We supply equipment to police, rescue and army reconnaissance teams, and to firms that hang their own sensors under our aircraft. They need a tactical quadcopter with a stabilised thermal camera, which one gloved person can carry to a field edge, put together without tools and fly in rain or frost. It must be impossible to fit a part the wrong way round. Sensors are exchanged in the field, so each needs power and data as soon as it is attached. An onboard computer processes the thermal picture, and some customers will leave it off.

The thermal core and zoom lens are already chosen. The core is 44.5 mm square and 30 mm deep, with four M2 holes on a 32 mm square. The lens is 62 mm across and 49 mm long, with four M2.5 holes on a 54 mm circle. Together they weigh 282 g. The pilot also needs a small forward view that tilts down.

This is a premium product: reliability and flight time come before price.

| Target or limit | Value |
|---|---|
| Yearly volume | 200 |
| Flight time without payload | 40 min |
| Payload | 3.5 kg |
| Mass with camera and computer | at most 8 kg |
| Span over the blade tips | at most 1,500 mm |
| Standing height, blades at any angle | at most 520 mm |
| Longest item when packed | at most 650 mm |
| Each battery, for air travel | at most 100 Wh |
| Weather | IP54, -20 to +50 °C |
| Thermal camera's view | all round, 15° up to straight down |
| Camera stays level | in banks up to 35° |
| Camera slewing speed | at least 50°/s |

## Design

**Flight time sets the rotors**

I start with a mass budget: 5 kg for the aircraft, 1 kg for the camera and its gimbal, 0.35 kg for the computer. That is 6.35 kg. The heavy case is 5 + 3.5 = 8.5 kg, or 83 N.

Four 550 mm propellers sweep 0.95 m². Hovering at 5 kg takes about 225 W ideally, and about 380 W from the batteries at 60 % overall efficiency. Propellers of 400 mm would pack smaller, but hover power rises as the diameter falls: 380 × 550/400 = 520 W. With 85 % of 389 Wh usable, that gives 38 minutes and misses the target. The 550 mm propeller gives 52.

With the motors 400 mm from the centre, neighbouring axes stand 566 mm apart. The blades pass with 16 mm between them in plan, slightly less where two motors lean together. They lean because a wedge cants each motor 3° about its arm, which gives yaw control a share of the thrust.

I estimate 42 N and 1.0 N m per rotor at 4,200 rpm. Four give 168 N, twice the heavy case. Hovering at 8.5 kg takes 21 N and 0.5 N m each, against 0.6 N m rated and 1.1 N m peak. On that estimate, direct outrunner motors do this without a gearbox, each on two 696 bearings.

One 389 Wh battery would break the air-travel limit. I use four packs of six 21700 cells: 6 × 3.6 V × 4.5 Ah = 97 Wh. Each joins the power board through its own fuse and ideal diode. A peak of about 100 A is 25 A per pack, from cells rated at 45 A.

**Arms, legs and packs that come off by hand**

Folding arms would keep everything together, but their wires would flex at every fold. I make the arms plug in, so a broken one is also exchanged in the field. An 18 mm spigot enters the hub, and a swinging latch hooks over a stud and draws the arm home. At full thrust the joint sees 42 N × 250 mm = 10.5 N m. With its 12 mm bore, and the wire way that breaks into it at the root, that is about 27 MPa in 7075 aluminium. A 16 × 16 × 1 mm carbon tube stiffens the arm and sees 8.7 N m, or 32 MPa, where it leaves the root block. I estimate the arm's first mode near 80 Hz, above the rotor's 70 Hz; this needs a test.

A dowel beside each spigot lets each hand of upright arm enter only the two places meant for it; upside down, the signal pins stop it. Clockwise rotors have left-hand threads, so they refuse the wrong propeller. The propeller's lock ring is acetal on an aluminium bell. From +20 to -20 °C it shrinks about 0.2 mm more than the bell over 58 mm, so I cut its thread 0.25 mm over size.

The legs are 10 mm carbon tubes, splayed 31.5° and held by a snap catch. A 3 g landing of 8.5 kg on four feet puts 63 N on each, about 200 mm outboard of its socket: 13 N m, about 220 MPa in the tube. On two feet it doubles, and a bad landing may cost a leg. That stays open: I need the tube's bending strength from its maker, and a thicker wall if 440 MPa is too much. The flight board stops the rotors when the aircraft tips on landing, so that a broken leg doesn't lay it on turning blades.

**A still camera under a shaking frame**

Bolted straight to the belly, the camera would take all the rotor vibration. I float the payload plate on six gel isolators of 2 N/mm, and the foam hatch seal adds 4 N/mm. With 1.35 kg below, 16 N/mm gives 17 Hz. Hover at 6.35 kg turns the rotors at 43 Hz, so about a fifth of the shake gets through. The full 35 N sags the plate 2.2 mm. Its flange is larger than the hatch, so a torn isolator doesn't drop the payload.

Four hand levers grip each payload, and two unevenly placed pins allow one way round only. Spring contacts carry power and data. The computer repeats the same face underneath, so the gimbal clips to either.

Geared gimbal motors would be smaller, but their backlash would show at long zoom. I use the same direct drive on all three axes, rated at 0.2 N m and 0.4 N m peak, on 6800 bearings.

- **Yaw** swings about 0.8 kg at 80 mm. Reaching 60°/s in 0.1 s takes about 0.05 N m.
- **Roll** has its axis 11 mm from the head's centre, toward the pitch motor, through the mass centre of fork and head. On the head's centre, 0.64 kg would ask a constant 0.07 N m, a third of the rating.
- **Pitch** carries about 0.45 kg. Each millimetre out of balance costs 0.0044 N m, so the head is balanced on its axis. The slot that limits it allows 35° up, as a level view in a 35° bank needs. With 20° the camera would look 15° below the horizon.
- **The forward camera** tilts on a motor of its own. About 36 g, 21 mm ahead of its axis, asks 0.0074 N m of 0.012.

The leads to everything below the yaw drive pass a slip ring. Across the roll axis they run through the drive's hollow shaft, and across the pitch axis the head's lead runs through a hollow pin opposite the motor, so there they only twist. Inside each arm run a power pair and a data lead, joined at the hub by a plug shrouded in the spigot.

**Keeping rain out**

Between rigid parts, foam gaskets 3 mm thick close to a 2 mm gap set by hard stops. The battery bays open upward, so I let water in and lead it out: a dam stands round each plug, and a gutter runs to a drain. The motor windings stay open for cooling and rely on varnish.

**Making 200 a year**

Hub frame, belly, yaw arm and fork are thin-walled and hollow. I investment-cast them in A356 and machine only the seats, the belly's hatch and the holes. Pack cases, arm shells, lenses and propellers run at 400 to 800 a year and repay moulds, so they get draft and even walls. The bay liner is moulded too, for its deep thin bays. Deck, skirt, nose and camera shells are sintered PA12, which needs no tool and allows undercuts. Root blocks, payload plate and computer housing are milled; motor and drive parts are turned; flat covers are laser-cut; most small gaskets are die-cut. Cells, carbon tubes, windings, magnets, bearings, sensors and connectors are bought.

**Assembly and service**

The hub frame takes its ports, floor plate and leg sockets. Bay liner and boards follow, then deck and skirt. The belly comes up as a unit with isolators, payload plate and forward camera. Eight screws release it for service, with its leads on loops long enough to unplug. Arms, legs, packs, propellers and payloads go on by hand.

**Against the brief**

- **Mass, 8 kg:** not shown yet. The budget is 6.35 kg, but I estimate about 7.3 kg in the chosen aluminium and filled plastics, too near the limit for an estimate. The parts must be summed and weighed, and the castings and milled parts lightened first.
- **Flight time, 40 min:** to be tested. It is 52 minutes at 5 kg, but about 40 if the excess all sits in the aircraft, with nothing left for cold cells. So that excess must come off. With camera and computer at budget mass, expect 33.
- **Payload, 3.5 kg:** not shown yet. Thrust is twice the weight, or 1.8 times with the excess, but hover then takes 0.55 N m of the rated 0.6 N m, and full thrust 1.0 of 1.1 N m. Thrust, torque and winding heat are to be tested; if they exceed the ratings, the motors must grow.
- **Span:** met, 1,350 mm of 1,500 mm.
- **Height:** met, about 463 mm of 520 mm at the highest blade tip.
- **Longest packed item:** met, the 550 mm propeller, of 650 mm.
- **Battery:** met, 97 Wh of 100 Wh.
- **IP54 and temperature:** to be tested, the open motors first.
- **View:** missed on the diagonals, where the fixed legs cross a level picture. The travel is met, ±180° in yaw and from 35° up to 90° down.
- **Level in banks:** met in travel, with ±40° of roll across the line of sight and 35° up in pitch along it. But the blades sweep about 320 mm above the camera and reach 675 mm out on the diagonals, so they enter from about 25° up. At 35° up the picture's middle clears them only within about 8° of straight ahead, astern or abeam, and on the diagonals an arm stands in it. How much the turning blades disturb the picture is to be tested. For the arm, I have to ask the buyer whether turning the aircraft to look between two arms will do; if not, the gimbal needs another place, still to be worked out.
- **Slewing:** met by calculation in level flight, 60°/s against 50°/s. To be tested in a bank, where the yaw arm's weight behind its axis also loads the motor; that torque must first be worked out against the rated 0.2 N m.
- **No tools, no wrong fitting:** met for arms, propellers and payloads. An offset key lets each leg in one way only, and an off-centre plug does the same for each pack. Use in gloves isn't shown: latches, knobs, catches and levers have to be tried with them, and enlarged where they slip.
- **Price:** not costed.

One more weak spot is the root of the propeller blade. At full thrust each blade puts 21 N × 178 mm = 3.7 N m on a root 20 mm wide and 4 mm thick at its crown. A full rectangle would see 70 MPa; the tapered section sees about twice that before centrifugal force relieves it, more than damp glass-filled nylon bears for long. I mould the propellers in carbon fibre and epoxy, at a higher price. An overspeed spin test and an endurance run at full thrust come before the first flight.

The legs in the picture come next, and the model below has no cure for them yet. I have to ask the buyer whether turning the aircraft by half the picture's width, about 15° at the widest zoom if the core has 12 µm pixels, will do to clear a leg from the picture. If not, the legs must fold in flight, and their drive and its added weight have to be worked out.

design.py (build123d, millimetres) builds the pieces and their assembly, and ends with product, the parts list, where each made piece names the folder of its shop programs. Its other words: bodies: what moves as one, the first standing still; joins: how the copies of a body hold; joints: a tree, each at 0 in the pose drawn; stops: copies that meet at the end of a range; cables: drawn only; order: each copy with the way it comes from, and how far; show: about six seconds of the product at work; bends: pressed aside as the other moves; yearly: how many are made in a year; spec: the ratings, loads, sizes and flows of such a product; drives: what moves each axis; tools: tool points with their payload; balances: it walks, flies, swims or balances. Part 1 of 4:

FILE: design.py
"""Tactical quadcopter with four top-loading packs, a clip-on computer and a three-axis thermal gimbal."""

import functools
import math
from collections import namedtuple

from build123d import *


# ---------------------------------------------------------------- airframe
HUB_Z = 372  # floor to the underside of the frame; heights in the hub and the arms count from there
MOTOR_R = 400
ARM_ANGLES = (-45, 45, 135, 225)
HANDS = (1, -1, 1, -1)  # 1 turns anticlockwise, seen from above
BLADE_ANGLES = (45, 130, 45, 134)
CANT = 3  # each motor leans about its arm, for yaw authority
QUARTERS = (0, 90, 180, 270)

# ---------------------------------------------------------------- hub frame, with its arms along X and Y
FRAME_R, FRAME_H, FRAME_WALL, FRAME_EDGE = 124, 33, 1.5, 1.2
SEAM, ROOT_W = 150, 54  # where the arms meet the frame
LUG_X, LUG_W = 100, 86
COLLAR_R, COLLAR_BORE_R, COLLAR_TOP = 108.7, 106, 38
BAR_X, BAR_W = 116, 22
SPIGOT_D, SPIGOT_Z, SPIGOT_L, SPIGOT_BORE = 18, 17, 22, 12
KEY_Y, KEY_OUT, KEY_IN = 18, 6.5, 3.5  # the key is in its hole before the contacts meet
ARM_PLUG_D, ARM_PLUG_L, ARM_SOCKET_D, ARM_SOCKET_X, ARM_NOSE_L = 14, 7, 16.5, 119, 7  # the socket's nose reaches the plug inside the spigot
STUD_X, STUD_D = 141, 5
PAD_R, PAD_ANGLE = 113, 12
BOSS_R, BOSS_W = 112.5, 7.5
RIM_HOLE_D = 3.6  # ISO 273 coarse for M3: the wide plastic rims of liner and skirt go onto the frame's threads
PORT_ANGLE, PORT_HEIGHTS, PORT_Z, PORT_D = 14.5, (6, 27), 16.5, 16
PORT_HALF_ANGLE, PORT_T = 17.5, 3
NOSE_WAY, SIDE_WAYS, VENT_WAY = -45, (45, 225), 135
FLOOR_T = 1.2
LEAD_WAY_X = 94  # cable holes in the floor plate

# ---------------------------------------------------------------- deck, bays and packs
DECK_R, DECK_TOP, DECK_WALL, DECK_EDGE = 122, 58, 2, 5
LINER_Z, LINER_TOP, RIM_TOP = 40, 42, 44
GASKET_GAP, GASKET_T, GASKET_W = 2, 3, 3  # extra-soft silicone sponge, squeezed by a third between hard stops
BAY_U, BAY_V, BAY_WALL, BAY_FLOOR, BAY_TOP = 70, 77.5, 1.2, 0, 53.7
DECK_SCREW = (76, 43)
WELL, WELL_R, DRAIN, DRAIN_D, DRAIN_Z = (160, 166), 10, (67.3, 74.8), 5, -8  # rain stays inside the well, and leaves by a drain in each bay
GUTTER_W, GUTTER_Z, BAY_FLOOR_T, PLUG_DAM, PLUG_MOAT = 3, -2, 1.5, (26, 12), (35, 21)  # a gutter runs from the moat round each plug to the drain
SCREEN_U, SCREEN_Z = 96, 55
PACK_W, PACK_L, PACK_WALL, PACK_TOP, PACK_DRAFT = 68.4, 75.7, 1.2, 54, 0.5
KNOB_Y, KNOB_R, KNOB_LEVER_R, KNOB_LEVER, KNOB_TURN = 6, 19, 24, 50, 40
STEM_D, STEM_FLATS = 8, 4.5
KNOB_BALL_D, KNOB_BALL_R, KNOB_BALL_ANGLE, KNOB_BALL_Z = 4, 18, 290, 57  # detent
GRIP_ANGLES, GRIP_HALF_ANGLE = (20, 200), 15  # finger hollows under the guard
TONGUE_Z, TONGUE_T, TONGUE_L, TONGUE_PLAY = 52.3, 1.5, 32, 0.1
CELL_D, CELL_L, CELL_PITCH, LAYER_PITCH, CELL_Z, LINK_T = 21.6, 70, 21.8, 22.4, 15.3, 0.2  # 21700 cells at their largest
CELL_CAP_D, CELL_CAP_H = 10, 0.3
SHIELD_Z, SHIELD_T = CELL_Z + LAYER_PITCH + CELL_D / 2, 0.5
NOTCH_X, NOTCH_W, NOTCH_Z = -9, 30, SHIELD_Z + SHIELD_T  # the tongue swings out through it, and rain runs out
PACK_BOARD, PACK_BOARD_Z, PACK_PLUG_Y = (58, 56, 1), 1.8, -20
BOARD_PAD, BOARD_PAD_Y = (50, 4, 2), 25.5
PLUG_SIZE, PLUG_Z = (22, 8), -4
# sleeved strips from the cells round the board's edge to its underside, from minus to plus: x, the end of the cells, the layer of cells
CELL_TAPS, TAP_X, TAP_Y = ((-26.5, -1, 0), (-16.5, 1, 0), (-13, -1, 1), (5, 1, 0), (13, -1, 0), (16.5, 1, 0), (29, -1, 1)), 24.5, 24.5

# ---------------------------------------------------------------- boards under the bays
BOARD_T, POWER_R, POWER_Z, SPACER_L = 1.6, 78, -8, 10
BOARD_SCREW, BOARD_POST_X = (52, 38), 12
FLIGHT_BOARD = (120, 100)
FLIGHT_Z = POWER_Z - BOARD_T - SPACER_L
ARM_HEADER_X, PAYLOAD_SOCKET, STACK_ROWS = 70, (0, 24), 8

# ---------------------------------------------------------------- skirt, belly and payload mount
BELLY_R, LOBE_X, LOBE_R, BELLY_WALL = 97, 96, 19, 1.5
SKIRT_T, SKIRT_Z, BELLY_TOP, BELLY_Z, LOBE_Z = 3.5, -13, -15, -44, -48
BELLY_SCREW_R, BELLY_SCREW_ANGLE, BELLY_SEAT, BELLY_STOP_D = 91, 25, -18, 7
HATCH = (108, 119)
ISOLATOR, ISOLATOR_END, ISOLATOR_Z, ISOLATOR_H, ISOLATOR_EAR_T = (68, 25), 73, -42, 8, 2
HATCH_SEAL_T, HATCH_SEAL_GAP = 6, 4.5  # isolators and seal give 16 N/mm: 17 Hz with computer and gimbal, and 1.4 more sag at the rated payload
MOUNT_Z, MOUNT_T = -46, 1.5
PAYLOAD_W, PAYLOAD_L, EAR_T = 104, 80, 4
EAR_AT, EAR_W = (27, 50), 10
LEVER_AT, LEVER_L, LEVER_W, LEVER_H, LEVER_Z, LEVER_TURN = (41, 52), 30, 9, 7, -4.05, 40
SHOULDER_L, LEVER_STOP_R, LEVER_BALL_R, LEVER_BALL_D, LEVER_BALL_OUT = 4, 5.2, 6, 3, 0.6
RAMP_X, RAMP_H, RAMP_ANGLE = 9, 1.2, 30  # on each flank of a lever's nose
PAYLOAD_GASKET, PILOT_OUT = (98, 76, 19), 5
PILOT_SPOTS, CONTACT_Y, CONTACT_BLOCK = ((-20, 26), (26, 26)), -26, (24, 8)  # a payload fits one way only
COMPUTER_H, COMPUTER_LID_H = 49, 31
SINK_W, SINK_T, FIN_T, FIN_PITCH, FIN_H, FIN_L = 156, 2, 1.4, 4.8, 13.5, 72
COMB_L, COMB_T, COMB_PITCH = 96, 4.5, 4.5
NAME_PLATE, NAME_PLATE_Z, CASE_LEDGE_Z, CASE_NICHE_X, CASE_PANEL_DEPTH = (52, 7), -24, -15, 30, 0.4
CASE_SCREW, MODULE_SCREW = (47, 35), (38, 16)

# ---------------------------------------------------------------- nose and forward camera
NOSE_Y, NOSE_W, NECK_W, NECK_Y, NECK_Z = -176, 52, 44, (-167, -137), -18
EYE_Y, EYE_Z, EYE_L, EYE_W, EYE_H, EYE_WALL = -112, -46, 38, 45, 25, 1.1
THERMAL_X, DAY_X = -10, 11
CHEEK_X, CHEEK_T, CHEEK_SCREW_Z, CHEEK_LEAD_Z = 27.5, 9, -27, -35

# ---------------------------------------------------------------- arms
FLANGE_T, ROOT_END, ROOT_Z = 2, 170, 1
BEAM_X, BEAM_W, BEAM_Z, ARM_WALL, ARM_PARTING, ARM_DRAFT = 200, 20, 11, 1.2, 20, 1.5
# the carbon spar puts the arm's first mode near 80 Hz, above the rotor's top speed
SPAR_W, SPAR_WALL, SPAR_R, SPAR_L, SPAR_Z, STUB_L, BOND = 16, 1, 1.5, 200, 22, 22, 0.1
WIRE_WAY_D, WIRE_WAY_Z = 8, 20.5
POD_R, POD_Z, POD_TOP, POD_WALL, POD_ROOF, POD_MOUTH, POD_HATCH = 30.5, 5, 34, 1.5, 2, 44.2, 49
SEAT_SCREW = (20, 7)
LATCH_X, LATCH_R, LATCH_L, LATCH_H, LATCH_TURN, LATCH_STOP_R = 165, 11.5, 31, 15, 60, 7.5
SEAT_R, SEAT_T, POST_R, ESC_Z, ESC_D = 26, 3, 19, 20, 47
PHASE_LEADS, SUPPLY_LEAD, DATA_LEAD_X, WIRE_HOLE = ((-6.4, 19), (0, 19.5), (6.4, 19)), (3.2, 2.5), 20, 2.1  # where the motor board's wires land
GROMMET_D, GROMMET_L = 3.6, 3.3
LENS_R, LENS_WALL = 26.5, 1.6
SLEEVE_D, SLEEVE_L = 4, 14

# ---------------------------------------------------------------- rotor, from the motor seat up
MOTOR_SCREW_R = 12.5  # four M3 on a 25 mm circle
BELL_D, BELL_FLOOR, BELL_TOP, RING_THREAD, ADAPTER_R = 55, 19.3, 21.3, 58, 25.1
RING_D, RING_Z, RING_TOP, RING_RIBS = 78, 16.5, 24.5, 16
RING_BORE = RING_THREAD + 0.25  # the acetal ring's thread is cut over size, so that it still turns on the aluminium bell in frost
PROP_Z, PROP_HUB_R, PROP_HUB_H, PROP_SCREW_X, PROP_CAP_H = 30.6, 12.5, 4.4, 6, 4
DRIVE_PIN_R, DRIVE_PIN_OUT = 11.5, 5.5  # an adapter that stands on the pins keeps its ring off the thread
PROP_PILOT_D, PROP_INSERT_Z, VENT_ANGLES = 5, 22.8, (0, 48, 132, 180, 228, 312)
# radius, leading edge, trailing edge, blade angle, thickness, height of the leading edge over the hub's middle: 42 N and 1.0 N m at 4200 rpm
BLADE = ((5, 9, -9, 0, 4, -1.6), (15, 10, -10, 0, 4, -1.6), (42, 16, -15, 14, 4, 5), (72, 20, -25, 19, 3.7, 7.5),
         (108, 20, -32, 18, 3.4, 8), (150, 17, -26, 15.5, 3, 5.5), (200, 14, -18, 12.5, 2.4, 4),
         (240, 11, -14, 11, 2, 3.5), (262, 5, -12, 10, 1.6, 4.5), (275, -5, -11, 9, 1.2, 6))
BLADE_EDGE = 0.8

# ---------------------------------------------------------------- legs
LEG_X, LEG_SPLAY, LEG_D, LEG_BORE, LEG_L = 131.5, 31.5, 10, 8, 410
SOCKET_W, SOCKET_MOUTH, SOCKET_DEPTH, SOCKET_BORE = 17, 28.5, 20, 10.1
SOCKET_SCREW, SOCKET_TOE, SOCKET_HEEL = (121.5, 4.5), 117, 147
TUBE_DEPTH, FERRULE_OUT = 11, 20  # the tube itself stands in the socket, over its ferrule
LEG_COLLAR_R, LEG_COLLAR_T, BARB_R, BARB_UNDERCUT, BARB_RAMP = 6.5, 3.5, 5.3, 25, 20
LEG_KEY_DEPTH, LEG_KEY_OFFSET, KEY_SLOT_W, KEY_LEAD = 13.8, 2, 2.2, 4  # a cross pin turns the foot to the ground before the catch is reached
FOOT_SLEEVE, FOOT_DEPTH, FOOT_W = 14, 24, 15

# ---------------------------------------------------------------- gimbal, about the centre of its head
GIMBAL_DROP = 154  # from the top of its base
BASE_FLOOR, DRUM_R, DRUM_Z = -21, 32, -37
LID_SCREW, GIMBAL_BOARD, GIMBAL_BOARD_SCREW, GIMBAL_BOARD_Z = (46.5, 34.5), (78, 58), (34, 24), -12
DRIVE_D, DRIVE_H, DRIVE_SCREW_R, OUTPUT_SCREW_R, SHAFT_BORE = 48, 18, 19, 16, 6
CUP_R, CUP_Z, CUP_TOP, YAW_WALL, CAST_WALL = 35, 100, 120, 1.7, 1.6
YAW_FACE = GIMBAL_DROP + BASE_FLOOR - DRIVE_H
YAW_W, YAW_BEND, YAW_INNER_Y, YAW_BACK_Y, BARREL_R = 54, (45, 60.5), 84.5, 102.5, 28
ROLL_X = -11  # the roll axis passes through the centre of mass of fork and head
FORK_Y, FORK_LEFT, FORK_RIGHT, FORK_T, FORK_H, FORK_BEND = 82, -89, 96.5, 16, 34, 42
MOTOR_CUP_R, MOTOR_CUP_X, IDLER_CUP_R, IDLER_CUP_X = 33, -70, 25.5, 80
HEAD_R, HEAD_WALL, HEAD_FRONT, HEAD_MOUTH, HEAD_SEAM, PITCH_FACE = 64, 1.6, -41, 91, 38, -69
BEZEL_R, BEZEL_T, BEZEL_SCREW_R, BEZEL_SCREW_ANGLES = 56, 3, 50, (54, 126, 180, 240, 300)
BUMPER_D, ROLL_BUMPER_Z, PITCH_STOPS = 6, 29, (-84, 50)  # rubber stops lie 4 to 6 degrees beyond both ranges
CRADLE_Y, CRADLE_T, CRADLE_SCREW_R, LENS_SCREW_R, CORE_SCREW = 18, 2, 41, 27, 16

# ---------------------------------------------------------------- modelling aids
CUT, KEEP = Mode.SUBTRACT, Mode.INTERSECT
UP, DOWN, LEFT, RIGHT, FRONT, BACK = (0, 0, 1), (0, 0, -1), (-1, 0, 0), (1, 0, 0), (0, -1, 0), (0, 1, 0)
ON_BASE = (Align.CENTER, Align.CENTER, Align.MIN)
PRESS = 0.02  # holes for dowels are reamed this much under size
PITCHES = {2: 0.4, 2.5: 0.45, 3: 0.5, 4: 0.7}
# kind: "drill", "ream" or "tap"; a blind tapped hole is drilled three pitches deeper than its thread
Bore = namedtuple("Bore", "at way d depth kind blind sink", defaults=("drill", False, 0))


def sin(angle):
    return math.sin(math.radians(angle))


def cos(angle):
    return math.cos(math.radians(angle))


def tan(angle):
    return math.tan(math.radians(angle))


def polar(r, angle, *z):
    return (r * cos(angle), r * sin(angle), *z)


def spun(point, angle):
    x, y, *z = point
    return (x * cos(angle) - y * sin(angle), x * sin(angle) + y * cos(angle), *z)


def corners(x, y):
    return [(x, y), (-x, y), (-x, -y), (x, -y)]


def square(r):
    return [polar(r, 45 + a) for a in QUARTERS]


def figure(plane, *points):
    """A sketch through corners (x, y) or (x, y, radius)."""
    with BuildSketch(plane) as sketch:
        Polygon(*[p[:2] for p in points], align=None)
        for x, y, radius in (p for p in points if len(p) == 3):
            fillet(sketch.vertices().sort_by_distance((x, y, 0))[0], radius)
    return sketch.sketch


def turned(profile, plane=Plane.XY, mode=Mode.ADD):
    """Revolves corners (r, z) about the plane's normal."""
    side = Plane(plane.origin, x_dir=plane.x_dir, z_dir=-plane.y_dir)
    revolve(figure(side, *profile), Axis(plane.origin, plane.z_dir), mode=mode)


def rod(d, start, way, length, mode=Mode.ADD):
    with Locations(Plane(start, z_dir=way)):
        Cylinder(d / 2, length, align=ON_BASE, mode=mode)


def posts(d, z0, z1, spots=((0, 0),), mode=Mode.ADD):
    with Locations(*[(x, y, z0) for x, y in spots]):
        Cylinder(d / 2, z1 - z0, align=ON_BASE, mode=mode)


def pad(w, l, z0, z1, r=0, spots=((0, 0),), mode=Mode.ADD, taper=0):
    """Rectangles with corner radius r, extruded from z0 to z1."""
    with BuildSketch(Plane.XY.offset(z0)) as sketch:
        with Locations(*spots):
            RectangleRounded(w, l, r) if r else Rectangle(w, l)
    extrude(sketch.sketch, z1 - z0, taper=taper, mode=mode)


def raised(sketch, z0, z1, mode=Mode.ADD, taper=0):
    """Extrudes a sketch of the XY plane from z0 to z1."""
    extrude(Pos(0, 0, z0) * sketch, z1 - z0, taper=taper, mode=mode)


def drill(bores):
    tools = []
    for b in bores:
        r, rim = b.d / 2, max(b.sink - b.d, 0) / 2
        side = [(0, -1), (r + rim, -1), (r + rim, 0), (r, rim)] if rim else [(0, -1), (r, -1)]
        if b.kind == "tap" and b.blind:
            core, deep = r - PITCHES[b.d] / 2, b.depth + 3 * PITCHES[b.d]
            side += [(r, b.depth), (core, b.depth), (core, deep), (0, deep + 0.6 * core)]
        else:
            side += [(r, b.depth), (0, b.depth + 0.6 * r * b.blind)]
        with BuildPart() as tool:
            turned(side, Plane(b.at, z_dir=b.way))
        tools.append(tool.part)
    add(tools, mode=CUT)


def with_holes(casting, bores):
    with BuildPart() as piece:
        add(casting)
        drill(bores)
    return piece.part


def bends(sketch, outward):
    """The sharp corners of a sketch in the making: those that point outward, or those that point in."""
    found = []
    for face in sketch.sketch_local.faces():
        for vertex in face.vertices():
            at = Vector(vertex)
            ways = [e.tangent_at(t) * (1 - 2 * t) for e in face.edges() for t in (0, 1) if (e.position_at(t) - at).length < 1e-4]
            if len(ways) == 2 and (middle := ways[0] + ways[1]).length > 0.05 and face.is_inside(at + middle.normalized() * 0.05) == outward:
                found.append(vertex)
    return found


def arc_slot(r, width, a0, a1):
    with BuildSketch() as slot:
        SlotArc(Edge.make_three_point_arc(polar(r, a0), polar(r, (a0 + a1) / 2), polar(r, a1)), width)
    return slot.sketch


def sector(r0, r1, a0, a1):
    with BuildSketch() as fan:
        Circle(r1)
        Circle(r0, mode=CUT)
        Polygon((0, 0), *[polar(2 * r1, a0 + k * (a1 - a0) / 3) for k in range(4)], align=None, mode=KEEP)
    return fan.sketch


def flatted(plane, d):
    """A circle with one flat, which keys a connector."""
    with BuildSketch(plane) as keyed:
        Circle(d / 2)
        with Locations((d - 1, 0)):
            Rectangle(d, d, mode=CUT)
        fillet(keyed.vertices().filter_by(lambda v: v.X > d / 4), 3.2)
    return keyed.sketch


def ease(x, x0, x1):
    t = min(max((x - x0) / (x1 - x0), 0), 1)
    return t * t * (3 - 2 * t)


def between(rows, x):
    """The row at x, on curves that pass through the given rows and never overshoot them."""
    rates = [[(v - u) / (b[0] - a[0]) for u, v in zip(a, b)] for a, b in zip(rows, rows[1:])]
    slopes = [rates[0], *([2 * p * q / (p + q) if p * q > 0 else 0 for p, q in zip(a, b)] for a, b in zip(rates, rates[1:])), rates[-1]]
    k = max(i for i in range(len(rows) - 1) if rows[i][0] <= x or i == 0)
    h = rows[k + 1][0] - rows[k][0]
    t = (x - rows[k][0]) / h
    return [(1 + 2 * t) * (1 - t) ** 2 * a + t * (1 - t) ** 2 * h * p + t * t * (3 - 2 * t) * b + t * t * (t - 1) * h * q
            for a, b, p, q in zip(rows[k], rows[k + 1], slopes[k], slopes[k + 1])]


# ================================================================ hub
BOSS_ANGLES = [a + 45 + s * PORT_ANGLE for a in QUARTERS for s in (-1, 1)]
BOSS_SPOTS = [polar(BOSS_R, a) for a in BOSS_ANGLES]
PAD_SPOTS = [polar(PAD_R, a + s * PAD_ANGLE) for a in QUARTERS for s in (-1, 1)]
SOCKET_SPOTS = [spun((SOCKET_SCREW[0], s * SOCKET_SCREW[1]), a) for a in QUARTERS for s in (-1, 1)]
BELLY_SPOTS = [polar(BELLY_SCREW_R, a + s * BELLY_SCREW_ANGLE) for a in QUARTERS for s in (-1, 1)]
ISOLATOR_SPOTS = [*corners(*ISOLATOR), (0, ISOLATOR_END), (0, -ISOLATOR_END)]
BAY_SPOTS = corners(BAY_U / 2, BAY_V / 2)
PLUG_SPOTS = corners(BAY_U / 2, BAY_V / 2 + PACK_PLUG_Y)
PORT_SCREWS = [(a + s * PORT_ANGLE, z) for a in (NOSE_WAY, *SIDE_WAYS) for s in (-1, 1) for z in PORT_HEIGHTS]

FRAME_TOP_HOLES = [Bore((*p, COLLAR_TOP), DOWN, 3, COLLAR_TOP - FRAME_H + FRAME_WALL, "tap") for p in PAD_SPOTS]
FRAME_BOTTOM_HOLES = [Bore((*p, FLOOR_T), UP, 3, 7.5, "tap", True) for p in BOSS_SPOTS] + [Bore((*p, FLOOR_T), UP, 3, 5.8, "tap", True) for p in SOCKET_SPOTS]
FRAME_SIDE_HOLES = [
    *[Bore(polar(SEAM, a, SPIGOT_Z), polar(-1, a, 0), SPIGOT_D, SPIGOT_L + 1, "ream", True, 22.1) for a in QUARTERS],  # the chamfer seats an O-ring
    *[Bore(spun((SEAM, hand * KEY_Y, SPIGOT_Z), a), polar(-1, a, 0), 3.1, KEY_OUT + 0.5, blind=True, sink=3.9) for a, hand in zip(QUARTERS, HANDS)],  # each hand of arm fits only its own lugs
    *[Bore(polar(STUD_X, a, FRAME_H), DOWN, STUD_D - PRESS, 8, "ream") for a in QUARTERS],
    *[Bore(polar(FRAME_R, a, z), polar(-1, a, 0), 3, 6, "tap", True) for a, z in PORT_SCREWS],
    *[Bore(polar(FRAME_R, a, PORT_Z), polar(-1, a, 0), d, 4) for a, d in ((NOSE_WAY, 8), (SIDE_WAYS[0], PORT_D), (SIDE_WAYS[1], PORT_D), (VENT_WAY, 6))]]
FRAME_HOLES = FRAME_SIDE_HOLES + FRAME_TOP_HOLES + FRAME_BOTTOM_HOLES


def frame_plan(inset=0):
    with BuildSketch() as plan:
        Circle(FRAME_R - inset)
        with PolarLocations(0, 4):
            Polygon((LUG_X, inset - LUG_W / 2), (SEAM - inset, inset - ROOT_W / 2), (SEAM - inset, ROOT_W / 2 - inset), (LUG_X, LUG_W / 2 - inset), align=None)
        fillet(bends(plan, False), 8.5 + inset)
        if inset:
            fillet(bends(plan, True), 4.2)
    return plan.sketch


def frame_casting():
    with BuildSketch() as room:
        add(frame_plan(FRAME_WALL))
        with PolarLocations(BAR_X, 4):
            Rectangle(SEAM - BAR_X, BAR_W, align=(Align.MIN, Align.CENTER), mode=CUT)
        with Locations(*[Pos(*polar(BOSS_R + 8, a)) * Rot(0, 0, a) for a in BOSS_ANGLES]):
            SlotCenterToCenter(16, BOSS_W, mode=CUT)
        fillet(bends(room, True), 4.2)
    with BuildSketch() as collar:
        Circle(COLLAR_R)
        with Locations(*[Pos(x, y) * Rot(0, 0, math.degrees(math.atan2(y, x))) * Pos(-4, 0) for x, y in PAD_SPOTS]):
            SlotCenterToCenter(8, 7)
        fillet(bends(collar, False), 3)
    with BuildPart() as frame:
        raised(frame_plan(), FLOOR_T, FRAME_H)
        fillet([e for e in frame.edges().group_by(Axis.Z)[-1] if max(abs(e.center().X), abs(e.center().Y)) < SEAM - 1], FRAME_EDGE)
        raised(collar.sketch, FRAME_H, COLLAR_TOP)
        raised(room.sketch, 0, FRAME_H - FRAME_WALL, CUT)
        posts(2 * COLLAR_BORE_R, 0, COLLAR_TOP, mode=CUT)
        for a, hand in zip(QUARTERS, HANDS):
            with BuildSketch(Plane.XY.offset(SPIGOT_Z - 3)):  # keeps the key's hole blind
                with Locations(Rot(0, 0, a) * Pos(SEAM - 5, hand * (KEY_Y - 2.5))):
                    RectangleRounded(8, 11, 1)
            extrude(amount=FRAME_H - SPIGOT_Z + 2)
            # the arm's socket lies against a shoulder and a flat
            extrude(flatted(Plane(polar(ARM_SOCKET_X, a, SPIGOT_Z), x_dir=DOWN, z_dir=polar(1, a, 0)), ARM_SOCKET_D), SEAM - ARM_SOCKET_X, mode=CUT)
            rod(SPIGOT_BORE, polar(BAR_X, a, SPIGOT_Z), polar(1, a, 0), ARM_SOCKET_X - BAR_X, CUT)
    return frame.part


def make_hub_frame():
    return with_holes(frame_casting(), FRAME_HOLES)


def make_floor_plate():
    """Closes the frame from below and takes the heat of radio and flight computer."""
    with BuildPart() as plate:
        raised(frame_plan(0.3), 0, FLOOR_T)
        pad(2 * BAY_U + 2.4, 2 * BAY_V + 2.4, 0, FLOOR_T, 4, mode=CUT)
        posts(3.4, 0, FLOOR_T, BOSS_SPOTS + SOCKET_SPOTS, CUT)
        with BuildSketch():
            with PolarLocations(LEAD_WAY_X, 4):
                RectangleRounded(22, 32, 6)
        extrude(amount=FLOOR_T, mode=CUT)
    return plate.part


def make_frame_gasket():
    """One lies on the frame's collar, and one under the floor plate."""
    return make_ring(2 * COLLAR_BORE_R, 2 * (COLLAR_BORE_R + GASKET_W), 0, GASKET_T)


def gutters(wall=0):
    """The moats and gutters in the bays' floor, in plan, grown by a wall."""
    (u, v), (drain_u, drain_v) = PLUG_SPOTS[0], DRAIN
    with BuildSketch() as plan:
        with Locations(*PLUG_SPOTS):
            RectangleRounded(PLUG_MOAT[0] + 2 * wall, PLUG_MOAT[1] + 2 * wall, 3 + wall)
        with Locations(*corners((u + drain_u) / 2, v)):
            SlotCenterToCenter(drain_u - u, GUTTER_W + 2 * wall)
        with Locations(*corners(drain_u, (v + drain_v) / 2)):
            SlotCenterToCenter(drain_v - v, GUTTER_W + 2 * wall, rotation=90)
    return plan.sketch


def make_bay_liner():
    lip, under, sunk = DECK_R - GASKET_W - 0.2, BAY_FLOOR - BAY_FLOOR_T, GUTTER_Z - BAY_FLOOR_T  # the lip centres gasket and deck
    with BuildPart() as liner:
        turned([(0, LINER_Z), (DECK_R - 2, LINER_Z), (DECK_R, LINER_TOP), (DECK_R - 0.05, RIM_TOP), (lip, RIM_TOP), (lip - 0.05, RIM_TOP + 3),
                (lip - 1.15, RIM_TOP + 3), (lip - 1.25, LINER_TOP), (0, LINER_TOP)])
        # cable windows, bays, drains and bosses
        pad(17, 70, LINER_Z, LINER_TOP, 6, [(-91.5, 0), (91.5, 0)], CUT, taper=1)
        pad(16, 12, LINER_Z, LINER_TOP, 5, corners(30, 92), CUT, taper=1)
        for end in (under, BAY_TOP):
            pad(2 * BAY_U + BAY_WALL + 0.2, 2 * BAY_V + BAY_WALL + 0.2, LINER_TOP, end, 2.6, taper=PACK_DRAFT)
        raised(gutters(BAY_WALL), under, sunk, taper=1)
        for x, y in corners(*DRAIN):
            turned([(0, under), (DRAIN_D / 2 + 0.06, under), (DRAIN_D / 2 - 0.03, DRAIN_Z), (0, DRAIN_Z)], Plane((x, y, 0)))
        pad(BAY_U - BAY_WALL, BAY_V - BAY_WALL, BAY_TOP, BAY_FLOOR, 1.5, BAY_SPOTS, CUT, PACK_DRAFT)
        raised(gutters(), BAY_FLOOR, GUTTER_Z, CUT, 1)
        for x, y in corners(*DRAIN):
            turned([(0, GUTTER_Z), (1.4, GUTTER_Z), (1.3, DRAIN_Z), (0, DRAIN_Z)], Plane((x, y, 0)), CUT)
        # a dam round each plug, and under it a rib that presses the header's gasket onto the power board
        pad(*PLUG_DAM, GUTTER_Z, BAY_FLOOR - 0.1, 2, PLUG_SPOTS, taper=1)
        pad(PLUG_DAM[0] + 4.6, PLUG_DAM[1] + 4.6, sunk, POWER_Z + GASKET_GAP, 4, PLUG_SPOTS, taper=1)
        pad(PLUG_DAM[0] + 2.2, PLUG_DAM[1] + 2.2, POWER_Z + GASKET_GAP, sunk, 2.8, PLUG_SPOTS, CUT, 1)
        pad(PLUG_SIZE[0] + 1.6, PLUG_SIZE[1] + 1.6, BAY_FLOOR, sunk, 1, PLUG_SPOTS, CUT, 1)
        pad(NOTCH_W + 2, 4, LINER_TOP, BAY_TOP, spots=[(s * BAY_U / 2 + NOTCH_X * t, t * BAY_V) for s, t in corners(1, 1)], mode=CUT, taper=-2)
        posts(6.4, COLLAR_TOP, LINER_Z, PAD_SPOTS)
        for x, y in PAD_SPOTS:
            turned([(0, COLLAR_TOP), (RIM_HOLE_D / 2, COLLAR_TOP), (RIM_HOLE_D / 2 + 0.1, LINER_TOP), (0, LINER_TOP)], Plane((x, y, 0)), CUT)
        for x, y in corners(*DECK_SCREW):
            turned([(0, LINER_TOP), (2.7, LINER_TOP), (2.5, DECK_TOP - 4), (0.95, DECK_TOP - 4), (0.85, DECK_TOP - 13), (0, DECK_TOP - 13)], Plane((x, y, 0)))
        for x, y in corners(*BOARD_SCREW):
            turned([(0, under), (3.6, under), (3.5, POWER_Z), (0, POWER_Z)], Plane((x, y, 0)))
            turned([(0, 0), (2, 0), (1.97, 4), (1.65, 4), (1.6, 7.1), (0, 7.1)], Plane((x, y, POWER_Z)), CUT)
        turned([(0, under), (2.3, under), (2, POWER_Z), (0, POWER_Z)], Plane((BOARD_POST_X, 0, 0)))  # backs the power board beside its header
    return liner.part


def make_deck_gasket():
    with BuildPart() as gasket:
        posts(2 * DECK_R, 0, GASKET_T)
        posts(2 * (DECK_R - GASKET_W), 0, GASKET_T, mode=CUT)
    return gasket.part


def make_well_gasket():
    """Under the deck's rib."""
    with BuildPart() as gasket:
        pad(WELL[0] + 2 * GASKET_W - 1, WELL[1] + 2 * GASKET_W - 1, 0, GASKET_T, WELL_R + GASKET_W - 0.5)
        pad(WELL[0] - 1, WELL[1] - 1, 0, GASKET_T, WELL_R - 0.5, mode=CUT)
    return gasket.part


def make_bay_gasket():
    """One seals round a pack's plug, and one round its header on the power board."""
    w, l = (size + 0.4 for size in PLUG_DAM)
    with BuildPart() as gasket:
        pad(w + 2 * GASKET_W, l + 2 * GASKET_W, 0, GASKET_T, 2.2 + GASKET_W)
        pad(w, l, 0, GASKET_T, 2.2, mode=CUT)
    return gasket.part


def make_deck():
    foot, inner_r, ceiling, rim = RIM_TOP + GASKET_GAP, DECK_R - DECK_WALL, DECK_TOP - DECK_WALL, TONGUE_Z + TONGUE_T + TONGUE_PLAY
    with BuildPart() as deck:
        turned([(0, DECK_TOP), (DECK_R, DECK_TOP, DECK_EDGE), (DECK_R, foot), (DECK_R - GASKET_W, foot), (inner_r, foot + 2),
                (inner_r, ceiling, DECK_EDGE - DECK_WALL), (0, ceiling)])
        # rib round the well, and the rim whose ramp draws the packs' tongues down
        pad(WELL[0] + 2 * DECK_WALL, WELL[1] + 2 * DECK_WALL, LINER_TOP + GASKET_GAP, ceiling, WELL_R + DECK_WALL)
        pad(*WELL, LINER_TOP, ceiling, WELL_R, mode=CUT)
        pad(2 * BAY_U + 4, WELL[1] + 1, rim, ceiling, 4)
        extrude(figure(Plane.YZ, (-BAY_V - 1.8, rim), (BAY_V + 1.8, rim), (BAY_V, rim + 1.3), (-BAY_V, rim + 1.3)), BAY_U - 2.5, both=True, mode=CUT)
        posts(7, DECK_TOP - 4, ceiling, corners(*DECK_SCREW))
        pad(2 * BAY_U + 0.6, 2 * BAY_V + 0.6, foot, DECK_TOP, 2.5, mode=CUT)
        # sunk status display
        pad(35, 47, SCREEN_Z - 1.5, ceiling, 4, [(SCREEN_U, 0)])
        pad(25, 37, SCREEN_Z, DECK_TOP, 2, [(SCREEN_U, 0)], CUT, taper=-45)
        pad(19, 31, foot, DECK_TOP, 1, [(SCREEN_U, 0)], CUT)
        # screw pockets, and the grooves that drain them
        pad(44, 3, DECK_TOP - 0.8, DECK_TOP, spots=corners(DECK_SCREW[0] + 22, DECK_SCREW[1]), mode=CUT)
        posts(4.8, DECK_TOP - 2.2, DECK_TOP, corners(*DECK_SCREW), CUT)
        posts(2.5, foot, DECK_TOP, corners(*DECK_SCREW), CUT)
    return deck.part


def make_display_window():
    with BuildPart() as window:
        pad(24, 36, 0, 1, 2)
    return window.part


def belly_plan(inset=0, ears=0):
    """Four lobes lie on the diagonals."""
    with BuildSketch() as plan:
        Circle(BELLY_R - inset)
        with Locations(*square(LOBE_X)):
            Circle(LOBE_R - inset)
        if ears:
            with Locations(*BELLY_SPOTS):
                Circle(ears, mode=CUT)
    return plan.sketch


def make_skirt():
    ears, drains = ([spun(p, ARM_ANGLES[0]) for p in spots] for spots in (BOSS_SPOTS, corners(*DRAIN)))
    groove, bays = (COLLAR_BORE_R - 0.2, COLLAR_BORE_R + GASKET_W + 0.2), Rot(0, 0, ARM_ANGLES[0])
    with BuildSketch() as room:
        add(belly_plan(GASKET_W, BELLY_STOP_D / 2 + 2))
        Circle(groove[0] - 1.3, mode=KEEP)  # the gasket's groove runs on over the lobes
    with BuildSketch() as troughs:
        with Locations(*[bays * Pos(x, y) for x, y in corners(DRAIN[0], DRAIN[1] - 6)]):
            SlotCenterToCenter(12, DRAIN_D + 5.4, rotation=90)
    with BuildPart() as skirt:
        posts(2 * groove[1] + 2.4, -SKIRT_T, 0)
        posts(9, -SKIRT_T, 0, ears)
        raised(belly_plan(), SKIRT_Z, 0)
        raised(troughs.sketch, DRAIN_Z, 0)
        raised(belly_plan(GASKET_W, BELLY_STOP_D / 2 + 2), SKIRT_Z, -SKIRT_T, CUT)
        raised(room.sketch, -SKIRT_T, 0, CUT)
        for x, y in BELLY_SPOTS:  # a nick at each screw
            rod(3, (x * (BELLY_R + 0.8) / BELLY_SCREW_R, y * (BELLY_R + 0.8) / BELLY_SCREW_R, SKIRT_Z), UP, 4, CUT)
        # room for the bays' floor and gutters, seats for the seals, and the stops that the belly is screwed to
        with BuildSketch(Plane.XY.offset(BAY_FLOOR - BAY_FLOOR_T - 0.3)):
            RectangleRounded(2 * BAY_U + 2, 2 * BAY_V + 2, 2.9, rotation=ARM_ANGLES[0])
        extrude(amount=2, mode=CUT)
        raised(bays * gutters(BAY_WALL + 0.3), GUTTER_Z - BAY_FLOOR_T - 0.3, 0, CUT)
        turned([(groove[0], 0), (groove[0], -GASKET_GAP), (groove[1], -GASKET_GAP), (groove[1], 0)], mode=CUT)
        for x, y in drains:
            turned([(0, DRAIN_Z), (DRAIN_D / 2 + 0.3, DRAIN_Z), (DRAIN_D / 2 + 0.3, DRAIN_Z + 1.2), (DRAIN_D / 2 + 1.2, DRAIN_Z + 1.2), (DRAIN_D / 2 + 1.2, DRAIN_Z + 3.6),
                    (DRAIN_D / 2 + 1.6, DRAIN_Z + 4.4), (DRAIN_D / 2 + 1.6, 0), (0, 0)], Plane((x, y, 0)), CUT)
        posts(BELLY_STOP_D, BELLY_TOP, SKIRT_Z, BELLY_SPOTS)
        drill([Bore((*p, -SKIRT_T), UP, RIM_HOLE_D, SKIRT_T, sink=6.9) for p in ears])
        posts(4, BELLY_TOP, BELLY_TOP + 4, BELLY_SPOTS, CUT)
        posts(3.2, BELLY_TOP, BELLY_TOP + 7, BELLY_SPOTS, CUT)
    return skirt.part


def make_belly_gasket():
    with BuildPart() as gasket:
        raised(belly_plan(), 0, GASKET_T)
        raised(belly_plan(GASKET_W, BELLY_STOP_D / 2 + 2), 0, GASKET_T, CUT)
        posts(BELLY_STOP_D, 0, GASKET_T, BELLY_SPOTS, CUT)
    return gasket.part


BELLY_HOLES = [
    *[Bore((*p, BELLY_TOP), DOWN, 3.4, BELLY_TOP - BELLY_SEAT) for p in BELLY_SPOTS],
    *[Bore((*p, BELLY_Z), UP, 3.4, ISOLATOR_Z - BELLY_Z) for p in ISOLATOR_SPOTS],
    *[Bore((*p, LOBE_Z), UP, 7.5, 4) for p in square(LOBE_X)],
    *[Bore((s * CHEEK_X, -BELLY_R, CHEEK_SCREW_Z), (0, 1, 0), 2.5, 8, "tap") for s in (-1, 1)],
    *[Bore((s * CHEEK_X, -BELLY_R, CHEEK_LEAD_Z), (0, 1, 0), 5, 11) for s in (-1, 1)]]


@functools.cache
def belly_body(inset=0):
    top = BELLY_TOP + bool(inset)
    with BuildPart() as body:
        turned([(0, top), (BELLY_R - inset, top), (BELLY_R - inset, BELLY_Z + inset, 12 - inset), (0, BELLY_Z + inset)])
        for x, y in square(LOBE_X):
            turned([(0, top), (LOBE_R - inset, top), (LOBE_R - inset, LOBE_Z + inset * 1.4, 14 - inset), (0, LOBE_Z + inset * 1.4)], Plane((x, y, 0), x_dir=(x, y, 0), z_dir=UP))
    return body.part


def belly_casting():
    with BuildPart() as room:
        add(belly_body(BELLY_WALL))
        with BuildSketch(Plane.XY.offset(LOBE_Z)):
            for x, y in BELLY_SPOTS:
                with Locations(Pos(x, y) * Rot(0, 0, math.degrees(math.atan2(y, x))) * Pos(4, 0)):
                    SlotCenterToCenter(8, 9.6)
        extrude(amount=-LOBE_Z, mode=CUT)
    with BuildPart() as belly:
        add(belly_body())
        pad(CHEEK_T, 9, CHEEK_LEAD_Z - 4, BELLY_TOP - 7, spots=[(s * CHEEK_X, 4.5 - BELLY_R) for s in (-1, 1)])
        add(room.part, mode=CUT)
        posts(12, BELLY_Z + 1, ISOLATOR_Z, ISOLATOR_SPOTS)
        posts(6.4, LOBE_Z, BELLY_SEAT, BELLY_SPOTS, CUT)
    return belly.part


def make_belly():
    with BuildPart() as belly:
        add(belly_casting())
        pad(*HATCH, LOBE_Z, BELLY_Z + 3, 8, mode=CUT)
        drill(BELLY_HOLES)
    return belly.part


def port_plate():
    """The curved plate that all three accessory ports share, facing -Y."""
    raised(sector(FRAME_R, FRAME_R + PORT_T, -90 - PORT_HALF_ANGLE, -90 + PORT_HALF_ANGLE), 1.5, FRAME_H - 1.5)


PORT_PLATE_HOLES = [Bore(polar(FRAME_R + PORT_T, a, z), polar(-1, a, 0), 3.4, PORT_T + 1) for a in (-90 - PORT_ANGLE, -90 + PORT_ANGLE) for z in PORT_HEIGHTS]


def make_port_plate():
    with BuildPart() as plate:
        port_plate()
        turned([(0, 120), (14, 120), (14, 127), (12.5, 130), (0, 130)], Plane.XZ.shift_origin((0, 0, PORT_Z)))
        posts(2 * FRAME_R, 0, FRAME_H, mode=CUT)
        rod(PORT_D, (0, -120, PORT_Z), (0, -1, 0), 12, CUT)
        drill(PORT_PLATE_HOLES)
    return plate.part


def make_nose():
    """Houses the laser altimeter, which looks down through the neck."""
    neck_y, neck_l = sum(NECK_Y) / 2, NECK_Y[1] - NECK_Y[0]
    with BuildPart() as nose:
        extrude(figure(Plane.YZ, (-118, 5), (-118, 31), (-130, 31), (NOSE_Y, 26), (NOSE_Y, 5)), NOSE_W / 2, both=True)
        fillet(nose.edges().filter_by(Axis.Z).group_by(Axis.Y)[0], 5)
        fillet([e for e in nose.edges() if e.bounding_box().min.Z > 25 and e.center().Y < -119 and e.bounding_box().size.X < NOSE_W - 1], 1.5)
        for z in (11, 18):
            with BuildSketch(Plane.XY.offset(z)):
                with Locations((0, NOSE_Y + 22)):
                    Rectangle(NOSE_W + 2, 46)
                with Locations((0, NOSE_Y + 30.7)):
                    RectangleRounded(NOSE_W - 1.4, 60, 4.3, mode=CUT)
            extrude(amount=1.2, mode=CUT)
        port_plate()
        pad(NECK_W, neck_l, NECK_Z, 5, 4, [(0, neck_y)])
        pad(10, 2, NECK_Z, 3, spots=[(0, NECK_Y[0])], mode=CUT)
        pad(10, 5, NECK_Z, NECK_Z + 3, spots=[(0, NECK_Y[0])], mode=CUT)
        pad(2, 3, NECK_Z, 5, spots=[(s * 6, NECK_Y[0]) for s in (-1, 1)])
        posts(2 * FRAME_R, NECK_Z, FRAME_H, mode=CUT)
        # room for the altimeter and its lead
        pad(NECK_W - 5, neck_l - 5, NECK_Z, 8, 2, [(0, neck_y)], CUT)
        pad(NOSE_W - 6, 44, 7, 24, 3, [(0, NOSE_Y + 25)], CUT)
        rod(7.6, (0, 2.5 - FRAME_R, PORT_Z), (0, -1, 0), 4)
        rod(5, (0, -118, PORT_Z), (0, -1, 0), 14, CUT)
        drill(PORT_PLATE_HOLES)
    return nose.part


def make_power_board():
    with BuildPart() as board:
        posts(2 * POWER_R, 0, BOARD_T)
        posts(3.2, 0, BOARD_T, corners(*BOARD_SCREW), CUT)
    return board.part


def make_flight_board():
    with BuildPart() as board:
        pad(*FLIGHT_BOARD, 0, BOARD_T, 8)
        posts(3.2, 0, BOARD_T, corners(*BOARD_SCREW), CUT)
    return board.part


# ================================================================ battery pack; +Y faces the rim of the deck
def make_pack_case():
    floor = BAY_FLOOR + PACK_WALL
    with BuildPart() as case:
        pad(PACK_W, PACK_L, PACK_TOP, BAY_FLOOR, 2.8, taper=PACK_DRAFT)
        pad(PACK_W - 2 * PACK_WALL, PACK_L - 2 * PACK_WALL, PACK_TOP, floor, 1.6, mode=CUT, taper=PACK_DRAFT)
        # the cells are bedded in these saddles
        pad(8, 1.2, floor, CELL_Z - 8, spots=[(k * CELL_PITCH, y) for k in (-1, 0, 1) for y in (-31, 31)], taper=1)
        for k in (-1, 0, 1):
            rod(CELL_D + 0.1, (k * CELL_PITCH, -33, CELL_Z), (0, 1, 0), 66, CUT)
        posts(4, floor, PACK_BOARD_Z, corners(22, 12))
        pad(PLUG_SIZE[0] + 0.4, PLUG_SIZE[1] + 0.4, BAY_FLOOR, floor, 1, [(0, PACK_PLUG_Y)], CUT)
        pad(NOTCH_W, 4, NOTCH_Z, PACK_TOP, spots=[(NOTCH_X, PACK_L / 2)], mode=CUT)
    return case.part


GUARD_FROM, GUARD_TO = 90 + KNOB_LEVER + KNOB_TURN, 450 - KNOB_LEVER
LID_WALL, GUARD_H, GRIP_LIP, GRIP_R, GRIP_DEPTH = 1.6, 5, 1.3, 29.5, 1.5
KNOB_BALL = polar(KNOB_BALL_R, KNOB_BALL_ANGLE, KNOB_BALL_Z)


def grips(r0, r1, wider=0):
    """The two finger hollows of a lid, in plan."""
    with BuildSketch() as plan:
        for angle in GRIP_ANGLES:
            with Locations((0, KNOB_Y)):
                add(sector(r0, r1, angle - GRIP_HALF_ANGLE - wider, angle + GRIP_HALF_ANGLE + wider))
    return plan.sketch


def grip_windows():
    """Under the guard's two lips; the mould's core reaches them through the lid."""
    with BuildPart() as windows:
        raised(grips(KNOB_LEVER_R - 2.6, KNOB_LEVER_R + 0.4), PACK_TOP, DECK_TOP + GUARD_H - GRIP_LIP, taper=3)
    return windows.part

def make_pack_lid():
    ceiling, ball_seat = DECK_TOP - LID_WALL, Plane((KNOB_BALL[0], KNOB_BALL[1] + KNOB_Y, KNOB_BALL_Z))
    with BuildPart() as lid:
        pad(BAY_U - 0.6, BAY_V - 0.6, PACK_TOP, DECK_TOP, 2.8, taper=1.5)
        pad(PACK_W - 3 * PACK_WALL, PACK_L - 3 * PACK_WALL, PACK_TOP, ceiling, 1.2, mode=CUT, taper=1.5)
        pad(PACK_W - 8, 1.2, ceiling, PACK_TOP - 1.2, spots=[(0, PACK_WALL + 0.7 - PACK_L / 2)], taper=1)
        pad(1.2, PACK_L - 8, ceiling, PACK_TOP - 1.2, spots=[(s * (PACK_W / 2 - PACK_WALL - 0.7), 0) for s in (-1, 1)], taper=1)
        with Locations((0, KNOB_Y, TONGUE_Z + TONGUE_T)):
            Cone(5.7, 5.9, ceiling - TONGUE_Z - TONGUE_T, align=ON_BASE)
        # the guard's ends are the knob's two stops, and fingers hook under its lips to lift the pack
        raised(Pos(0, KNOB_Y) * sector(KNOB_R + 0.8, KNOB_LEVER_R, GUARD_FROM, GUARD_TO), DECK_TOP, DECK_TOP + GUARD_H, taper=3)
        raised(grips(KNOB_LEVER_R - 1, GRIP_R + 1.4, 3), ceiling, ceiling - GRIP_DEPTH, taper=3)
        raised(grips(KNOB_LEVER_R, GRIP_R), DECK_TOP, DECK_TOP - GRIP_DEPTH, CUT, 3)
        add(grip_windows(), mode=CUT)
        # seat of the detent ball
        turned([(0, -3), (3.1, -3), (3.3, ceiling - KNOB_BALL_Z), (0, ceiling - KNOB_BALL_Z)], ball_seat)
        turned([(0, -KNOB_BALL_D / 2), (KNOB_BALL_D / 2, -KNOB_BALL_D / 2), (KNOB_BALL_D / 2 + 0.1, 1), (0, 1)], ball_seat, CUT)
        with Locations((0, KNOB_Y, TONGUE_Z)):
            Cone(STEM_D / 2 + 0.1, STEM_D / 2 + 0.18, DECK_TOP - TONGUE_Z, align=ON_BASE, mode=CUT)
    return lid.part


def make_pack_knob():
    foot, top, shoulder = DECK_TOP + 0.3, DECK_TOP + 8, TONGUE_Z + TONGUE_T
    with BuildPart() as knob:
        turned([(0, foot), (KNOB_R, foot), (KNOB_R - 0.3, top - 1.5), (KNOB_R - 2, top), (0, top)])
        raised(sector(KNOB_R - 4, KNOB_LEVER_R, 90 - KNOB_LEVER, 90 + KNOB_LEVER), foot, top - 2.5, taper=2)
        raised(sector(KNOB_R - 1, KNOB_LEVER_R - 0.6, 64, 116), top - 2.5, top + 3, taper=8)
        # cored from below, with a notch for the detent ball at locked and at open
        turned([(5.7, foot), (KNOB_R - 2, foot), (KNOB_R - 2.3, top - 2), (5.9, top - 2)], mode=CUT)
        raised(sector(KNOB_R - 3, KNOB_LEVER_R - 2, 96 - KNOB_LEVER, 84 + KNOB_LEVER), foot, top - 4.3, CUT, taper=2)
        raised(sector(KNOB_R + 0.9, KNOB_LEVER_R - 2.3, 71, 109), top - 4.3, top, CUT, taper=2)
        for angle in (KNOB_BALL_ANGLE, KNOB_BALL_ANGLE - KNOB_TURN):
            rod(KNOB_BALL_D, polar(KNOB_R - 3, angle, KNOB_BALL_Z - 0.1), polar(1, angle, 0), 4, CUT)
        posts(13, foot, DECK_TOP + 1.2, mode=CUT)
        turned([(0, TONGUE_Z + 0.1), (STEM_D / 2 - 0.08, TONGUE_Z + 0.1), (STEM_D / 2, DECK_TOP + 1.2), (0, DECK_TOP + 1.2)])
        pad(3, 10, TONGUE_Z, shoulder, spots=[(s * (STEM_FLATS / 2 + 1.5), 0) for s in (-1, 1)], mode=CUT)
        turned([(0, TONGUE_Z), (1.25, TONGUE_Z), (1.13, top - 4), (0, top - 4)], mode=CUT)
    return knob.part


def make_pack_tongue():
    """Spring-hard, to hold the pack down at 3 g."""
    with BuildPart() as tongue:
        with BuildSketch():
            Circle(7)
            with Locations((0, TONGUE_L / 2)):
                SlotCenterToCenter(TONGUE_L, 8, rotation=90)
            with BuildSketch(mode=CUT):
                Circle(STEM_D / 2 + 0.05)
                Rectangle(STEM_FLATS + 0.15, 10, mode=KEEP)
        extrude(amount=TONGUE_T)
    return tongue.part


def make_cell_link():
    """Nickel-plated strip that joins two cells in series."""
    with BuildPart() as link:
        with BuildSketch():
            SlotCenterToCenter(LAYER_PITCH, 12)
        extrude(amount=LINK_T)
    return link.part


def make_cell_shield():
    """Lies on the cells, and is sealed to the case all round below the tongue's notch."""
    inset = PACK_WALL + (PACK_TOP - SHIELD_Z) * sin(PACK_DRAFT) + 0.04
    with BuildPart() as shield:
        pad(PACK_W - 2 * inset, PACK_L - 2 * inset, 0, SHIELD_T, 1.5)
    return shield.part


def make_cell_pad():
    """Foam tape that bonds the upper cells to the lower ones."""
    with BuildPart() as foam:
        pad(2 * CELL_PITCH + 10, CELL_L - 10, 0, 1, 2)
    return foam.part


def make_board_pad():
    """Foam tape that holds the board to the cells, so that both are wired before they go into the case."""
    with BuildPart() as foam:
        pad(*BOARD_PAD[:2], 0, BOARD_PAD[2], 1)
    return foam.part


def make_pack_board():
    with BuildPart() as board:
        pad(*PACK_BOARD[:2], 0, PACK_BOARD[2], 2)
    return board.part


# ================================================================ payload mount and clip-on computer
LEVER_SPOTS = corners(*LEVER_AT)
# a lever's nose points inward when it is shut, and swings away from the payload; stop pin and detent ball stand at half its turn
LEVER_SENSES = [-1 if x * y > 0 else 1 for x, y in LEVER_SPOTS]
LEVER_PLACES = [Pos(x, y) * Rot(0, 0, 180 if x > 0 else 0) for x, y in LEVER_SPOTS]
POST_PLACES = [place * Rot(0, 0, sense * LEVER_TURN / 2) for place, sense in zip(LEVER_PLACES, LEVER_SENSES)]
STOP_SPOTS, BALL_SPOTS = ([tuple((post * Pos(r, 0)).position)[:2] for post in POST_PLACES] for r in (LEVER_STOP_R, -LEVER_BALL_R))
FLANGE_Z, PLATE_Z = BELLY_Z + BELLY_WALL + HATCH_SEAL_GAP - MOUNT_Z, ISOLATOR_Z + ISOLATOR_H - MOUNT_Z
PLATE_TOP = PLATE_Z + ISOLATOR_EAR_T
# the ball rests in the drill's point
BALL_SEAT_DEPTH = LEVER_BALL_D / 2 * (1 + 1 / sin(59) - 0.6) - LEVER_BALL_OUT
PIVOT_HOLES = [*[Bore((*p, LEVER_Z), UP, 3, 5, "tap", True) for p in LEVER_SPOTS], *[Bore((*p, LEVER_Z), UP, LEVER_BALL_D, BALL_SEAT_DEPTH, blind=True) for p in BALL_SPOTS]]
STOP_HOLES = [Bore((*p, LEVER_Z), UP, 2 - PRESS, 4.7, "ream", True) for p in STOP_SPOTS]
PILOT_PIN_HOLES = [Bore((*p, 5), DOWN, 3 - PRESS, 5, "ream") for p in PILOT_SPOTS]
PLATE_HOLES = [Bore((*p, PLATE_TOP), DOWN, 3.4, ISOLATOR_EAR_T) for p in ISOLATOR_SPOTS] + PILOT_PIN_HOLES


def lever_posts():
    """Each carries a lever's pin, stop and detent."""
    with BuildSketch() as plan:
        with Locations(*[post * Pos(-0.75, 0) for post in POST_PLACES]):
            SlotOverall(16.5, LEVER_W)
    return plan.sketch


def contact_window(z0, z1):
    pad(CONTACT_BLOCK[0] + 0.2, CONTACT_BLOCK[1] + 0.2, z0, z1, 3.2, [(0, CONTACT_Y)], CUT)


def payload_plan():
    """The top of a payload, with the four ears that the levers grip."""
    with BuildSketch() as plan:
        RectangleRounded(PAYLOAD_W, PAYLOAD_L, 3)
        with Locations(*corners(EAR_AT[0], EAR_AT[1] - EAR_W)):
            SlotCenterToCenter(2 * EAR_W, EAR_W, rotation=90)
        fillet(bends(plan, False), 3.2)
    return plan.sketch


def make_payload_plate():
    """Floats on six isolators inside the belly; the payload's face is at z = 0."""
    ears = [Pos(x, y) * Rot(0, 0, math.copysign(90, y) if x == 0 else 90 - math.copysign(90, x)) for x, y in ISOLATOR_SPOTS]
    with BuildSketch() as flange:
        RectangleRounded(HATCH[0] + 10, HATCH[1] + 10, 13)
        with Locations(*[ear * Pos(-11.5, 0) for ear in ears]):
            Rectangle(10, 11)
    with BuildSketch() as tops:
        with Locations(*[ear * Pos(-2.5, 0) for ear in ears]):
            RectangleRounded(15, 11, 3.4)
    with BuildSketch() as risers:
        add(tops.sketch)
        add(flange.sketch, mode=KEEP)
    with BuildSketch() as outline:
        add(flange.sketch)
        fillet(bends(outline, False), 2)
    with BuildPart() as plate:
        raised(outline.sketch, FLANGE_Z, FLANGE_Z + MOUNT_T)
        raised(risers.sketch, FLANGE_Z + MOUNT_T, PLATE_Z)
        raised(tops.sketch, PLATE_Z, PLATE_TOP)
        pad(PAYLOAD_W - 4, PAYLOAD_L, 0, FLANGE_Z, 6)
        raised(lever_posts(), LEVER_Z, FLANGE_Z)
        pad(PAYLOAD_W - 7, PAYLOAD_L - 3, MOUNT_T, PLATE_TOP, 4.5, mode=CUT)
        posts(7, MOUNT_T, 5, PILOT_SPOTS)
        contact_window(0, MOUNT_T)
        drill(PLATE_HOLES + PIVOT_HOLES + STOP_HOLES)
    return plate.part


def make_hatch_seal():
    """Low-density foam that adds 4 N/mm to the isolators."""
    with BuildPart() as seal:
        pad(HATCH[0] + 10, HATCH[1] + 10, 0, HATCH_SEAL_T, 13)
        pad(HATCH[0] + 1, HATCH[1] + 1, 0, HATCH_SEAL_T, 8.5, mode=CUT)
    return seal.part


def make_payload_gasket():
    """Lies in a payload's top, round contacts and pilot holes, and holds the payload against the levers."""
    w, l, r = PAYLOAD_GASKET
    with BuildPart() as gasket:
        pad(w, l, 0, GASKET_T, r)
        pad(w - 2 * GASKET_W, l - 2 * GASKET_W, 0, GASKET_T, r - GASKET_W, mode=CUT)
    return gasket.part


DIMPLE_D, LEVER_WEB = 2.4, SHOULDER_L - 0.1
LEVER_HOLES = [Bore((0, 0, 0), DOWN, 4.1, LEVER_H)]
LEVER_DIMPLES = [polar(LEVER_BALL_R, 180 + s * LEVER_TURN / 2) for s in (-1, 1)]
RAMP_Y, RAMP_TIP = LEVER_W / 2 + 0.5, RAMP_H + 0.5 * tan(RAMP_ANGLE)  # where the flanks' ramps would meet the cutter's point


def make_payload_lever():
    """Its ramp draws a payload's ear up; a pin stops it, and a ball holds it, both shut and open."""
    wide = RAMP_TIP / tan(RAMP_ANGLE)
    with BuildSketch() as plan:
        SlotOverall(LEVER_L, LEVER_W)
        with Locations((0, -LEVER_W / 2 - 2.8), (0, LEVER_W / 2 + 2.8)):
            Circle(3.2, mode=CUT)
    with BuildPart() as lever:
        raised(plan.sketch, -LEVER_H, 0)
        posts(6.4, -LEVER_H, -LEVER_WEB, mode=CUT)
        # stop slot, dimples and ramps
        raised(arc_slot(LEVER_STOP_R, 2.1, 0.5 - LEVER_TURN / 2, LEVER_TURN / 2 - 0.5), -2, 0, CUT)
        for x, y in LEVER_DIMPLES:
            turned([(0, -DIMPLE_D / 2 * tan(RAMP_ANGLE)), (DIMPLE_D / 2, 0), (0, 0)], Plane((x, y, 0)), CUT)
        for y in (-RAMP_Y, RAMP_Y):
            turned([(0, -RAMP_TIP), (wide, 0), (0, 0)], Plane((RAMP_X, y, 0)), CUT)
            extrude(figure(Plane.YZ.offset(RAMP_X), (y, -RAMP_TIP), (y + wide, 0), (y - wide, 0)), LEVER_L / 2, mode=CUT)
        drill(LEVER_HOLES)
    return lever.part


def cornered_room(w, l, spots):
    """A pocket that leaves a screw boss in each corner."""
    with BuildSketch() as room:
        Rectangle(w, l)
        with Locations(*[(x + math.copysign(7, x), y + math.copysign(7, y)) for x, y in spots]):
            RectangleRounded(20.5, 20.5, 3.2, mode=CUT)
        offset(amount=-4.3)
        offset(amount=4.3)
    return room.sketch


CASE_ROOF_Z = -GASKET_GAP - 1.2
PILOT_HOLES = [Bore((*p, -GASKET_GAP), DOWN, 3.1, 1.2, sink=3.7) for p in PILOT_SPOTS]
CASE_HOLES = [Bore((*p, -COMPUTER_LID_H), UP, 3, 8, "tap", True) for p in corners(*CASE_SCREW)]


def make_computer_case():
    with BuildPart() as case:
        pad(PAYLOAD_W, PAYLOAD_L, -COMPUTER_LID_H, 0, 3)
        raised(payload_plan(), -EAR_T, 0)
        pad(PAYLOAD_GASKET[0] + 0.6, PAYLOAD_GASKET[1] + 0.6, -GASKET_GAP, 0, PAYLOAD_GASKET[2] + 0.3, mode=CUT)
        raised(cornered_room(PAYLOAD_W - 2.6, PAYLOAD_L - 2.6, corners(*CASE_SCREW)), -COMPUTER_LID_H, CASE_ROOF_Z, CUT)
        # in front: the seat of the name plate, and a sunk panel behind each lever
        with BuildSketch(Plane.XZ.offset(PAYLOAD_L / 2)):
            with Locations((0, NAME_PLATE_Z)):
                RectangleRounded(*NAME_PLATE, 2.2)
            with Locations(*[(s * (CASE_NICHE_X + 12), CASE_LEDGE_Z + 5) for s in (-1, 1)]):
                RectangleRounded(24, 10, 2.2)
        extrude(amount=-CASE_PANEL_DEPTH, mode=CUT)
        contact_window(CASE_ROOF_Z, 0)
        drill(CASE_HOLES + PILOT_HOLES)
    return case.part


SINK_TOP, MODULE_Z = COMPUTER_H - COMPUTER_LID_H, 9
FINS = [s * (SINK_W / 2 - FIN_T / 2 - k * FIN_PITCH) for s in (-1, 1) for k in range(5)]
WING_NOTCHES = [x - math.copysign(FIN_PITCH / 2, x) for x in FINS if abs(x) > SINK_W / 2 - 4 * FIN_PITCH]
